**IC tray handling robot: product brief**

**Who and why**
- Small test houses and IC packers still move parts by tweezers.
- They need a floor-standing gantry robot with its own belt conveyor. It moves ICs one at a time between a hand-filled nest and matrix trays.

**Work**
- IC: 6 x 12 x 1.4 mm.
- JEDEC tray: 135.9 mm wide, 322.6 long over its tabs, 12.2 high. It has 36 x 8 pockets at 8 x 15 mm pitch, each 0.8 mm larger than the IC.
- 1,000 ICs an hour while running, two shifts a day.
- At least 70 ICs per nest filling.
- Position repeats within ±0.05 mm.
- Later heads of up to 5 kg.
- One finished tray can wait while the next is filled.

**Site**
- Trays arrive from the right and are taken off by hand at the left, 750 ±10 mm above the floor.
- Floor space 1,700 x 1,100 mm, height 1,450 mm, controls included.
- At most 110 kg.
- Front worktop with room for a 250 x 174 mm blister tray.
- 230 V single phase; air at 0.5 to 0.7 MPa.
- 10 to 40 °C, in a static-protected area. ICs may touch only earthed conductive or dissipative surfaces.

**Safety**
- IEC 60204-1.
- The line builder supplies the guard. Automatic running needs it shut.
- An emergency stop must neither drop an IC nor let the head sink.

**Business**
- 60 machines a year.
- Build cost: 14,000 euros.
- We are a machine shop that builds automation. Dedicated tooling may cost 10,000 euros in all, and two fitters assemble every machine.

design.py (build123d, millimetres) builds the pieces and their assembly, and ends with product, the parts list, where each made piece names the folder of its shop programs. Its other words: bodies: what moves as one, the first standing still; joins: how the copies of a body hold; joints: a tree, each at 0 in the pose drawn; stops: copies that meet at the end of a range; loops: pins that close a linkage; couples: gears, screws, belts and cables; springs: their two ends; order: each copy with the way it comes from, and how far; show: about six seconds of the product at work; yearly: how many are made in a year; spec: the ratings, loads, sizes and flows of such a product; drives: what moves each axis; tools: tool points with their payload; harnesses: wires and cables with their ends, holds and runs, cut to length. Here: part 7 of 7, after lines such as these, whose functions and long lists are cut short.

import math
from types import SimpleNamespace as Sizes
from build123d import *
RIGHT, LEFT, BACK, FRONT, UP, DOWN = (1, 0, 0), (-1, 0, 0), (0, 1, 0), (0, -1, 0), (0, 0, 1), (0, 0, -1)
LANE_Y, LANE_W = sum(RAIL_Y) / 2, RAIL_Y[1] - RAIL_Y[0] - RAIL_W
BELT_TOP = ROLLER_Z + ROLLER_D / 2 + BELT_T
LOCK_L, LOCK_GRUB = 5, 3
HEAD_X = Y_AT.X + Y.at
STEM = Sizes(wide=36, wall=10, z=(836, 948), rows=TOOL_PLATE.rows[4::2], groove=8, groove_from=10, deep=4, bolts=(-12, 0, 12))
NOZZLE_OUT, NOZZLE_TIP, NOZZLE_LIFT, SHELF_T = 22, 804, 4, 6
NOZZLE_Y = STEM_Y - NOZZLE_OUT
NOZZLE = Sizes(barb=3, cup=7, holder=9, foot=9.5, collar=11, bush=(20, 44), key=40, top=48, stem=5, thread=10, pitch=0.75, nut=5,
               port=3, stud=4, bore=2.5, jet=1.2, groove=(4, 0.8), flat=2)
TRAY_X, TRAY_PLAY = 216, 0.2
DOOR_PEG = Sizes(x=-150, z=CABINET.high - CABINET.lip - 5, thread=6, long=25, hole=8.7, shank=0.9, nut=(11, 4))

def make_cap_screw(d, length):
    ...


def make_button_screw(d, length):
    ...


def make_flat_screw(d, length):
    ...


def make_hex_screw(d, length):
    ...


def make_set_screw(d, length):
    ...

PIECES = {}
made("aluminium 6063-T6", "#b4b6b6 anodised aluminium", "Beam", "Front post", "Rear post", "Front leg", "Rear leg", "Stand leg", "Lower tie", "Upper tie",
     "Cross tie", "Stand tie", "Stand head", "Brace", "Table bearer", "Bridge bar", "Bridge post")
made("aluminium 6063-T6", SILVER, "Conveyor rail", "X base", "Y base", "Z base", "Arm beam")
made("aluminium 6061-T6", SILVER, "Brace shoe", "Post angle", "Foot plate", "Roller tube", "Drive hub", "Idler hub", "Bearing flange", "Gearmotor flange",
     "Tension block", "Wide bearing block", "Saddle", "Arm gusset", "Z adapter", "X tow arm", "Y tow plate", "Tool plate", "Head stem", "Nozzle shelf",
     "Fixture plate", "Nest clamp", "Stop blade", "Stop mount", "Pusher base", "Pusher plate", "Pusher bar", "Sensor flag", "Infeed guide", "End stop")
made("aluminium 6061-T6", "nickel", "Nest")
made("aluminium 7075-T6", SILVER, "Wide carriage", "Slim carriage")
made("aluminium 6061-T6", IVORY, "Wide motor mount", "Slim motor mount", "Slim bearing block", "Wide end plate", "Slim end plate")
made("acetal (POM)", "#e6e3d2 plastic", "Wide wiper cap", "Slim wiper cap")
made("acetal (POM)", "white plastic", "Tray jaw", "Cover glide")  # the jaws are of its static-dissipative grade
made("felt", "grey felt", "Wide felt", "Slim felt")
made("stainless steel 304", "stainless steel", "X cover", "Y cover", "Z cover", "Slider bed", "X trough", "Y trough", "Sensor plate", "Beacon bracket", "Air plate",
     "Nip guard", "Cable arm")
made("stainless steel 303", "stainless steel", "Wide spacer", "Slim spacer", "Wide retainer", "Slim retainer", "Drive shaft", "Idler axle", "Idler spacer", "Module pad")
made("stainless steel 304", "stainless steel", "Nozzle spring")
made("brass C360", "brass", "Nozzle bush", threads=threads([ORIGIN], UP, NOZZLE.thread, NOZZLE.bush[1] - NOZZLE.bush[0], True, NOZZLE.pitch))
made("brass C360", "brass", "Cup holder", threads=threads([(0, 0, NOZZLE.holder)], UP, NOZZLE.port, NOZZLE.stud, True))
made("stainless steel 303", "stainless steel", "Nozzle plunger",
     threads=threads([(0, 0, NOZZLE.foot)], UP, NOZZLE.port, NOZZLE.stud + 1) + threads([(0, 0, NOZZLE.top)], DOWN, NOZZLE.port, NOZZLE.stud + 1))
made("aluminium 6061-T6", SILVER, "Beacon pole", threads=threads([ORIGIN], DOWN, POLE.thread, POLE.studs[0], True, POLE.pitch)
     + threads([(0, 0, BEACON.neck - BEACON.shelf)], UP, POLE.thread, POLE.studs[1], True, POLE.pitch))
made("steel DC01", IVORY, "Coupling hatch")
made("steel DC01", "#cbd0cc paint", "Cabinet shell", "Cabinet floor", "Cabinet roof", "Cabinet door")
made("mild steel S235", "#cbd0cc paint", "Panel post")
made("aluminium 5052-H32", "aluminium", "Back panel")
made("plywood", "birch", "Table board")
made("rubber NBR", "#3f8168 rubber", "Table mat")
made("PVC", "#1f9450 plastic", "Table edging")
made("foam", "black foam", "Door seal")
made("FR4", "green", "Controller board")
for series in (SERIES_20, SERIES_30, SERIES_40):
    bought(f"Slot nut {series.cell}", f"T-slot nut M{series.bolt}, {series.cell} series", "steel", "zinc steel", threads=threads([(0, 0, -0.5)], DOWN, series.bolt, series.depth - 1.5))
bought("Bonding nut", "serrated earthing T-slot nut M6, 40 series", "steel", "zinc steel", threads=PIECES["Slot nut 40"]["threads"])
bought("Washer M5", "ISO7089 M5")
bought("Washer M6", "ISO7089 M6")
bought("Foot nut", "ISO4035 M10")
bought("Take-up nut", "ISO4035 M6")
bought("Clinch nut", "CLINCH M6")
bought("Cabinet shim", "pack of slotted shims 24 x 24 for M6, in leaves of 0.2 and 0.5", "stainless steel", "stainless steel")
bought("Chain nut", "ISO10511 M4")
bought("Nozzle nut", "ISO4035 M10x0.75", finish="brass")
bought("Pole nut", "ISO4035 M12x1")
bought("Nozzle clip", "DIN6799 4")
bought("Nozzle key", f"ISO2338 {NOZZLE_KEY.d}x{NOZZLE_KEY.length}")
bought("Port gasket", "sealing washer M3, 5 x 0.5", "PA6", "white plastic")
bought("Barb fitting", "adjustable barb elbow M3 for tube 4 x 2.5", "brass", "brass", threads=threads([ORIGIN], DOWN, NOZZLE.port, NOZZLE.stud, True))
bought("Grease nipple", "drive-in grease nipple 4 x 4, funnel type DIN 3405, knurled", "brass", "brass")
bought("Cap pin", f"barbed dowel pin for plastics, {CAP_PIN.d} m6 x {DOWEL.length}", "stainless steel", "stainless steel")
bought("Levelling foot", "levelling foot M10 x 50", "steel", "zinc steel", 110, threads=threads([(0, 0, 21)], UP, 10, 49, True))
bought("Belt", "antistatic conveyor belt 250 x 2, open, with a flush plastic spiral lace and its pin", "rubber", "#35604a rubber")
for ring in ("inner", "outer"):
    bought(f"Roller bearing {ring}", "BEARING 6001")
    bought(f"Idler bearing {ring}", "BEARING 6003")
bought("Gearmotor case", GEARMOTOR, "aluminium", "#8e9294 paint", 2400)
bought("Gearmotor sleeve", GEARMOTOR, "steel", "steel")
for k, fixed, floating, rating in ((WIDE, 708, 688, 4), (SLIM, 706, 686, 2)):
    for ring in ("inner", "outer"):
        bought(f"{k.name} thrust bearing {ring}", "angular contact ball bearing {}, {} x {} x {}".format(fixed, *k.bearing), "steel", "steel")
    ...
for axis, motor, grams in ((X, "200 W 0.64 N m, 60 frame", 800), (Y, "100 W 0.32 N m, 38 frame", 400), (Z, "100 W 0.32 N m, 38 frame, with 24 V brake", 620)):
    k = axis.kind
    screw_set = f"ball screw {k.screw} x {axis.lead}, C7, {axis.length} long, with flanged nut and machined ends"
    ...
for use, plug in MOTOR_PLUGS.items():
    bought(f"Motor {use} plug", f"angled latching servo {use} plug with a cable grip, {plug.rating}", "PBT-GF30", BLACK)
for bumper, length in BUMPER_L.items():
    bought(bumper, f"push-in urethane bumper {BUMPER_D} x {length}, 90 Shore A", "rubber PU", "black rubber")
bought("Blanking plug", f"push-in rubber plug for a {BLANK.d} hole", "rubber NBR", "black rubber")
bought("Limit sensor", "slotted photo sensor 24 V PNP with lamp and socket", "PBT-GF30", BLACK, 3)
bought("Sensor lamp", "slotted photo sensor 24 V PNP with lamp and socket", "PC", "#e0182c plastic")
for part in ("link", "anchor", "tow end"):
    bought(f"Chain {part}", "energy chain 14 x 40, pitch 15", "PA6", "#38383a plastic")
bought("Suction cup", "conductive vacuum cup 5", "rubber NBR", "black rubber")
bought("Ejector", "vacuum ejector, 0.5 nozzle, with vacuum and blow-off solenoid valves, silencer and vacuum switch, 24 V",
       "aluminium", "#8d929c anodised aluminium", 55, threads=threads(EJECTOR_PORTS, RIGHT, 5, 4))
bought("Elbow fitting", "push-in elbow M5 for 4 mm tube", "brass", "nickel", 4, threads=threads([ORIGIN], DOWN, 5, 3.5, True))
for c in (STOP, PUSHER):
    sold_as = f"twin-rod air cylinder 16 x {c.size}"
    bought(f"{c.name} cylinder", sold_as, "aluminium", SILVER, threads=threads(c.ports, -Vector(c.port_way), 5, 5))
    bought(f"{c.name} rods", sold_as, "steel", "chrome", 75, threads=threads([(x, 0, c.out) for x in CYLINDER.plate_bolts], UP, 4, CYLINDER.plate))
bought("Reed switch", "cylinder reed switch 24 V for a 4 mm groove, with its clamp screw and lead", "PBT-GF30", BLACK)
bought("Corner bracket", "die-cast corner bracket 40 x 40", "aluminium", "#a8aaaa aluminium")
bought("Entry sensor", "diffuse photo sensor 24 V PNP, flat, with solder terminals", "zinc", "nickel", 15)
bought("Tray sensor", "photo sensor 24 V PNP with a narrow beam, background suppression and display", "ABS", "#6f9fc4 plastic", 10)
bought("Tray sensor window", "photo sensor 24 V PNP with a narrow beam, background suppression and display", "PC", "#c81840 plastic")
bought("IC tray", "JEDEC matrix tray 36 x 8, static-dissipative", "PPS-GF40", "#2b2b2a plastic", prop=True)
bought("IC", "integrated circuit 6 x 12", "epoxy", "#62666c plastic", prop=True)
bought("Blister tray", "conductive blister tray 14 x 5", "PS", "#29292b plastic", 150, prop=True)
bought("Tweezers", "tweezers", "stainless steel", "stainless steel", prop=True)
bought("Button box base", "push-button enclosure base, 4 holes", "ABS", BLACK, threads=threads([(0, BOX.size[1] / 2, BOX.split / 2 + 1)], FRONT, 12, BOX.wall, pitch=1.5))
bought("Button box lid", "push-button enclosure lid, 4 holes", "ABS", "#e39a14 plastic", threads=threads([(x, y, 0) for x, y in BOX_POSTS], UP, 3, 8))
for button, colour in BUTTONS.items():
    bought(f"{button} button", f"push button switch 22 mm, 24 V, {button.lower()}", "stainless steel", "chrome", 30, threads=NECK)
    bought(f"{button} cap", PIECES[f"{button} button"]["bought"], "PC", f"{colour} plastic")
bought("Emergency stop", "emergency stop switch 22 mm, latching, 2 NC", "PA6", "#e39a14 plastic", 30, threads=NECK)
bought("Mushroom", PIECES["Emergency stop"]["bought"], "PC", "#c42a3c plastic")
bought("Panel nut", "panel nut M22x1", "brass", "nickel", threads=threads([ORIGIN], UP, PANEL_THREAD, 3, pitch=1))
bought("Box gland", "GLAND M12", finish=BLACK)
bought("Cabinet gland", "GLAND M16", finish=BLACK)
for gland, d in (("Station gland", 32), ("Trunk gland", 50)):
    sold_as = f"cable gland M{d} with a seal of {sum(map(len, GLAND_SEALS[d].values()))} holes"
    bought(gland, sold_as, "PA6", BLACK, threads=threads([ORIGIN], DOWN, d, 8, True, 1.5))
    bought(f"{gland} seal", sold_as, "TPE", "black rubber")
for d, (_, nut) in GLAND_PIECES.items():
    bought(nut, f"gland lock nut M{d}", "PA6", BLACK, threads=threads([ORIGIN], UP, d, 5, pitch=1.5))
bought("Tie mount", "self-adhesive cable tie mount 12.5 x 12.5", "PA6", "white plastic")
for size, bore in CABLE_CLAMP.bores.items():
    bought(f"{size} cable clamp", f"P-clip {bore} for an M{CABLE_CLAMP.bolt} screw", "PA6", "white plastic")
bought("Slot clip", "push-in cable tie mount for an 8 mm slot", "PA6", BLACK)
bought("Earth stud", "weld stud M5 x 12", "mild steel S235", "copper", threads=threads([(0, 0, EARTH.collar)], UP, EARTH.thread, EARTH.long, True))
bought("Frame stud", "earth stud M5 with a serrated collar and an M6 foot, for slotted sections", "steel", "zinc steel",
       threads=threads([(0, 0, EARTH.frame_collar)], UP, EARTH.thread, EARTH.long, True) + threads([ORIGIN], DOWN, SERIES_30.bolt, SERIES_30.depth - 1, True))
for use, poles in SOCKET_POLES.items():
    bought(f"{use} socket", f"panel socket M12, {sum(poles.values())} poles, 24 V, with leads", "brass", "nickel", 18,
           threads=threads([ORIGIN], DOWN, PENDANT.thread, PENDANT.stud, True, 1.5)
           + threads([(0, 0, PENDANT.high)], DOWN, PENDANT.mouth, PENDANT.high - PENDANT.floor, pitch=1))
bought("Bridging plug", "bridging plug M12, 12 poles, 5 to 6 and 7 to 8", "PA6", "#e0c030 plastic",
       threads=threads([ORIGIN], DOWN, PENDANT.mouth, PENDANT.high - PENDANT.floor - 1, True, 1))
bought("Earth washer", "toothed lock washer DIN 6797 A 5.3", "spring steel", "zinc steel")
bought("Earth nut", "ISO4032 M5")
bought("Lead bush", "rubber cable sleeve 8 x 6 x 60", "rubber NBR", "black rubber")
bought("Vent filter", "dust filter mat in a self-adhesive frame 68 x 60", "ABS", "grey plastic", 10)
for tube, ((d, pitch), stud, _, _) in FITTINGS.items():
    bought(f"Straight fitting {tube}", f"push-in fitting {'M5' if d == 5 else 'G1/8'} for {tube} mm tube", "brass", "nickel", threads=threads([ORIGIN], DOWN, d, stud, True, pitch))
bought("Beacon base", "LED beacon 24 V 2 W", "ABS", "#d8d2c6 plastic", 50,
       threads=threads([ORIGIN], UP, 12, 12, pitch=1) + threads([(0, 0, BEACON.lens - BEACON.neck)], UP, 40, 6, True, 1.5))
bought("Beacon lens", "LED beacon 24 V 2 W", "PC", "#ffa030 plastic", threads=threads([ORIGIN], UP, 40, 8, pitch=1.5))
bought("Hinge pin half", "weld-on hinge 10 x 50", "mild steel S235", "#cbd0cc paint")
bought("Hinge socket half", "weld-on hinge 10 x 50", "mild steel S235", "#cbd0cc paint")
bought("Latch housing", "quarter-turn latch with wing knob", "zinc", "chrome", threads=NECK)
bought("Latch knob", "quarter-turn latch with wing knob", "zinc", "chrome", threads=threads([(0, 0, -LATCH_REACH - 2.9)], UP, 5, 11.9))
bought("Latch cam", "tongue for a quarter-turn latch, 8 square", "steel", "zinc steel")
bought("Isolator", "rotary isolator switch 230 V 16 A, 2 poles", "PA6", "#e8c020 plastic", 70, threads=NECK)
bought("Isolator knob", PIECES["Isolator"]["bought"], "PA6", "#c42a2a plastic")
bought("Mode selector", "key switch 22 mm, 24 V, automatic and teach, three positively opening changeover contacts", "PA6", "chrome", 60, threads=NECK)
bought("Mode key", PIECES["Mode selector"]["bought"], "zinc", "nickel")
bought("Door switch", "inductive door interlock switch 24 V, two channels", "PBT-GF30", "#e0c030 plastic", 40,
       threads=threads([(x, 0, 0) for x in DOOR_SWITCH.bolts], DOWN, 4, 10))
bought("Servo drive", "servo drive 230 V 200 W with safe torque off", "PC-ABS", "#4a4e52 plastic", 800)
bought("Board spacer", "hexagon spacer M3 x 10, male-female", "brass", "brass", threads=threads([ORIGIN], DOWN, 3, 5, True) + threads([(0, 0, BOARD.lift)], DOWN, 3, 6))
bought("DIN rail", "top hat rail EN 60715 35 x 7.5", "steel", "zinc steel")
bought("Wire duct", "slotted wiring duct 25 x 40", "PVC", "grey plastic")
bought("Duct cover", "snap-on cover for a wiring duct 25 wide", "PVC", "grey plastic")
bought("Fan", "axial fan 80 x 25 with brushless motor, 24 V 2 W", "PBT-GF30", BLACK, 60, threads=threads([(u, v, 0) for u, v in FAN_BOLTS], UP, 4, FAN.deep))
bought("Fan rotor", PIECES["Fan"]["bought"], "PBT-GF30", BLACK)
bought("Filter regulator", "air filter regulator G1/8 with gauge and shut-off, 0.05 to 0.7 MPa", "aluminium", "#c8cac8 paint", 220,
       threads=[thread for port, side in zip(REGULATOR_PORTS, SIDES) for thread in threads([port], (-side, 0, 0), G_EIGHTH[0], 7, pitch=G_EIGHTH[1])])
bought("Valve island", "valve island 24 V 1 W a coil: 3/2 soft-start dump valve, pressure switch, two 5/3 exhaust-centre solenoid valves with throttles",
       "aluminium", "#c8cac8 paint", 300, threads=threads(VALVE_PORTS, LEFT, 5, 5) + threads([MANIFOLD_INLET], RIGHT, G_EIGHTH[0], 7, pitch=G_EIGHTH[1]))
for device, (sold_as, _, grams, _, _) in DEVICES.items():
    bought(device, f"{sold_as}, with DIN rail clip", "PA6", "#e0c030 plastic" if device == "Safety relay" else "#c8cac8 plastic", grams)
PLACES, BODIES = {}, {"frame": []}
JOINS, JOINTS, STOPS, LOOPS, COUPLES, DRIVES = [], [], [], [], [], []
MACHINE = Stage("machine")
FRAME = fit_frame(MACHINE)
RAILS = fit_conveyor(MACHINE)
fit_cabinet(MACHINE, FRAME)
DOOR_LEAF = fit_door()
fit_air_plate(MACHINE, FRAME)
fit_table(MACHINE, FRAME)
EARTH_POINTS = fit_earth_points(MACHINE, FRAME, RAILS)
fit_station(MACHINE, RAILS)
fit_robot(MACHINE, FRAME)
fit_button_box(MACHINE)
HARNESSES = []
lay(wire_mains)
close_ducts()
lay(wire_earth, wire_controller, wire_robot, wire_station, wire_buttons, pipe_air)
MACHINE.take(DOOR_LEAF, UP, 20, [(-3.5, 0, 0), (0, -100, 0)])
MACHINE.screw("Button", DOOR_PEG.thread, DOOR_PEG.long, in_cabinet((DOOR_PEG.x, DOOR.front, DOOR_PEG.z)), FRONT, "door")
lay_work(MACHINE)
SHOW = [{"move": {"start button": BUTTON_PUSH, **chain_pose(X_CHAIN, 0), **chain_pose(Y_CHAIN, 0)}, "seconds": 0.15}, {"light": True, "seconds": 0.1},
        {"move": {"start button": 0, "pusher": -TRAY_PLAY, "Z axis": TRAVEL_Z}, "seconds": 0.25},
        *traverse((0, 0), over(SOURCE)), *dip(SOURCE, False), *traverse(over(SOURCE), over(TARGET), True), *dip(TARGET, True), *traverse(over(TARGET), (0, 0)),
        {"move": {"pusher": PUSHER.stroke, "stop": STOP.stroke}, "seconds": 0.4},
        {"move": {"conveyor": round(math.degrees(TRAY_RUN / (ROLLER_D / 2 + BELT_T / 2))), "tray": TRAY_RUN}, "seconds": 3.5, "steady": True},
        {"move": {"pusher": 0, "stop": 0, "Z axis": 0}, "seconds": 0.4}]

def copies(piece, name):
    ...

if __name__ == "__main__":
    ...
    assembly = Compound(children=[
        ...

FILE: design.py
        *copies(make_button_screw(3, 10), "Button screw M3x10"),  # Button screw M3x10
        *copies(make_button_screw(3, 12), "Button screw M3x12"),  # Button screw M3x12
        *copies(make_button_screw(3, 16), "Button screw M3x16"),  # Button screw M3x16
        *copies(make_button_screw(4, 6), "Button screw M4x6"),  # Button screw M4x6
        *copies(make_button_screw(4, 10), "Button screw M4x10"),  # Button screw M4x10
        *copies(make_button_screw(4, 16), "Button screw M4x16"),  # Button screw M4x16
        *copies(make_button_screw(5, 8), "Button screw M5x8"),  # Button screw M5x8
        *copies(make_button_screw(5, 10), "Button screw M5x10"),  # Button screw M5x10
        *copies(make_button_screw(5, 25), "Button screw M5x25"),  # Button screw M5x25
        *copies(make_button_screw(5, 30), "Button screw M5x30"),  # Button screw M5x30
        *copies(make_button_screw(6, 10), "Button screw M6x10"),  # Button screw M6x10
        *copies(make_button_screw(6, 12), "Button screw M6x12"),  # Button screw M6x12
        *copies(make_button_screw(6, 16), "Button screw M6x16"),  # Button screw M6x16
        *copies(make_button_screw(DOOR_PEG.thread, DOOR_PEG.long), "Button screw M6x25"),  # Button screw M6x25
        *copies(make_cap_screw(2.5, 8), "Cap screw M2.5x8"),  # Cap screw M2.5x8
        *copies(make_cap_screw(3, 8), "Cap screw M3x8"),  # Cap screw M3x8
        *copies(make_cap_screw(3, 10), "Cap screw M3x10"),  # Cap screw M3x10
        *copies(make_cap_screw(3, 12), "Cap screw M3x12"),  # Cap screw M3x12
        *copies(make_cap_screw(3, 16), "Cap screw M3x16"),  # Cap screw M3x16
        *copies(make_cap_screw(3, 20), "Cap screw M3x20"),  # Cap screw M3x20
        *copies(make_cap_screw(3, 25), "Cap screw M3x25"),  # Cap screw M3x25
        *copies(make_cap_screw(3, 40), "Cap screw M3x40"),  # Cap screw M3x40
        *copies(make_cap_screw(4, 8), "Cap screw M4x8"),  # Cap screw M4x8
        *copies(make_cap_screw(4, 12), "Cap screw M4x12"),  # Cap screw M4x12
        *copies(make_cap_screw(4, 14), "Cap screw M4x14"),  # Cap screw M4x14
        *copies(make_cap_screw(4, 16), "Cap screw M4x16"),  # Cap screw M4x16
        *copies(make_cap_screw(4, 22), "Cap screw M4x22"),  # Cap screw M4x22
        *copies(make_cap_screw(4, 40), "Cap screw M4x40"),  # Cap screw M4x40
        *copies(make_cap_screw(5, 16), "Cap screw M5x16"),  # Cap screw M5x16
        *copies(make_cap_screw(5, 50), "Cap screw M5x50"),  # Cap screw M5x50
        *copies(make_cap_screw(6, 16), "Cap screw M6x16"),  # Cap screw M6x16
        *copies(make_cap_screw(6, 20), "Cap screw M6x20"),  # Cap screw M6x20
        *copies(make_cap_screw(6, 22), "Cap screw M6x22"),  # Cap screw M6x22
        *copies(make_cap_screw(6, 25), "Cap screw M6x25"),  # Cap screw M6x25
        *copies(make_cap_screw(6, 30), "Cap screw M6x30"),  # Cap screw M6x30
        *copies(make_cap_screw(8, 30), "Cap screw M8x30"),  # Cap screw M8x30
        *copies(make_cap_screw(8, 35), "Cap screw M8x35"),  # Cap screw M8x35
        *copies(make_flat_screw(3, 8), "Flat screw M3x8"),  # Flat screw M3x8
        *copies(make_flat_screw(3, 12), "Flat screw M3x12"),  # Flat screw M3x12
        *copies(make_flat_screw(4, 12), "Flat screw M4x12"),  # Flat screw M4x12
        *copies(make_flat_screw(4, 16), "Flat screw M4x16"),  # Flat screw M4x16
        *copies(make_flat_screw(5, 16), "Flat screw M5x16"),  # Flat screw M5x16
        *copies(make_flat_screw(6, 20), "Flat screw M6x20"),  # Flat screw M6x20
        *copies(make_flat_screw(8, 25), "Flat screw M8x25"),  # Flat screw M8x25
        *copies(make_hex_screw(6, 60), "Hex screw M6x60"),  # Hex screw M6x60
        *copies(make_set_screw(3, LOCK_GRUB), "Set screw M3x3"),  # Set screw M3x3
    ])

product = {
    "name": "IC tray gantry handling robot",
    "yearly": 60,
    "pieces": PIECES,
    "bodies": BODIES,
    "joins": JOINS,
    "joints": JOINTS,
    "stops": STOPS,
    "loops": LOOPS,
    "couples": COUPLES,
    "drives": DRIVES,
    "springs": [{"copy": "Nozzle spring-1", "from": ["plunger", [HEAD_X, NOZZLE_Y, NOZZLE_TIP + NOZZLE.collar]],
                 "to": ["Z slide", [HEAD_X, NOZZLE_Y, NOZZLE_TIP + NOZZLE.bush[0]]]}],
    "tools": [{"on": "Nozzle shelf-1", "at": [HEAD_X, NOZZLE_Y, STEM.z[0] - SHELF_T], "payload_kg": 5}],
    "harnesses": HARNESSES,
    "order": MACHINE.steps,
    "show": SHOW,
    "spec": {
        "grams": 90000,
        "size": [1506, 930, 1282],
        "mates": [["IC tray-1", "JEDEC tray"], ["Belt-1", "tray bay", [TRAY_X, LANE_Y, BELT_TOP], list(UP)]],
        # The nozzle works at up to 0.85 bar below ambient
        "flows": [{"of": "air", "bar": 0.85, "in": [HEAD_X, NOZZLE_Y, NOZZLE_TIP + 1], "out": [HEAD_X, NOZZLE_Y, NOZZLE_TIP + NOZZLE.top - 1], "bore": 1}],
        "loads": [{"on": "Nozzle shelf-1", "newtons": 49, "way": list(DOWN), "at": [HEAD_X, NOZZLE_Y, STEM.z[0] - SHELF_T]}],  # the rated payload
        "volts": 230, "watts": 600, "bar": 5, "rpm": 3000, "range_c": [10, 40],
    },
}
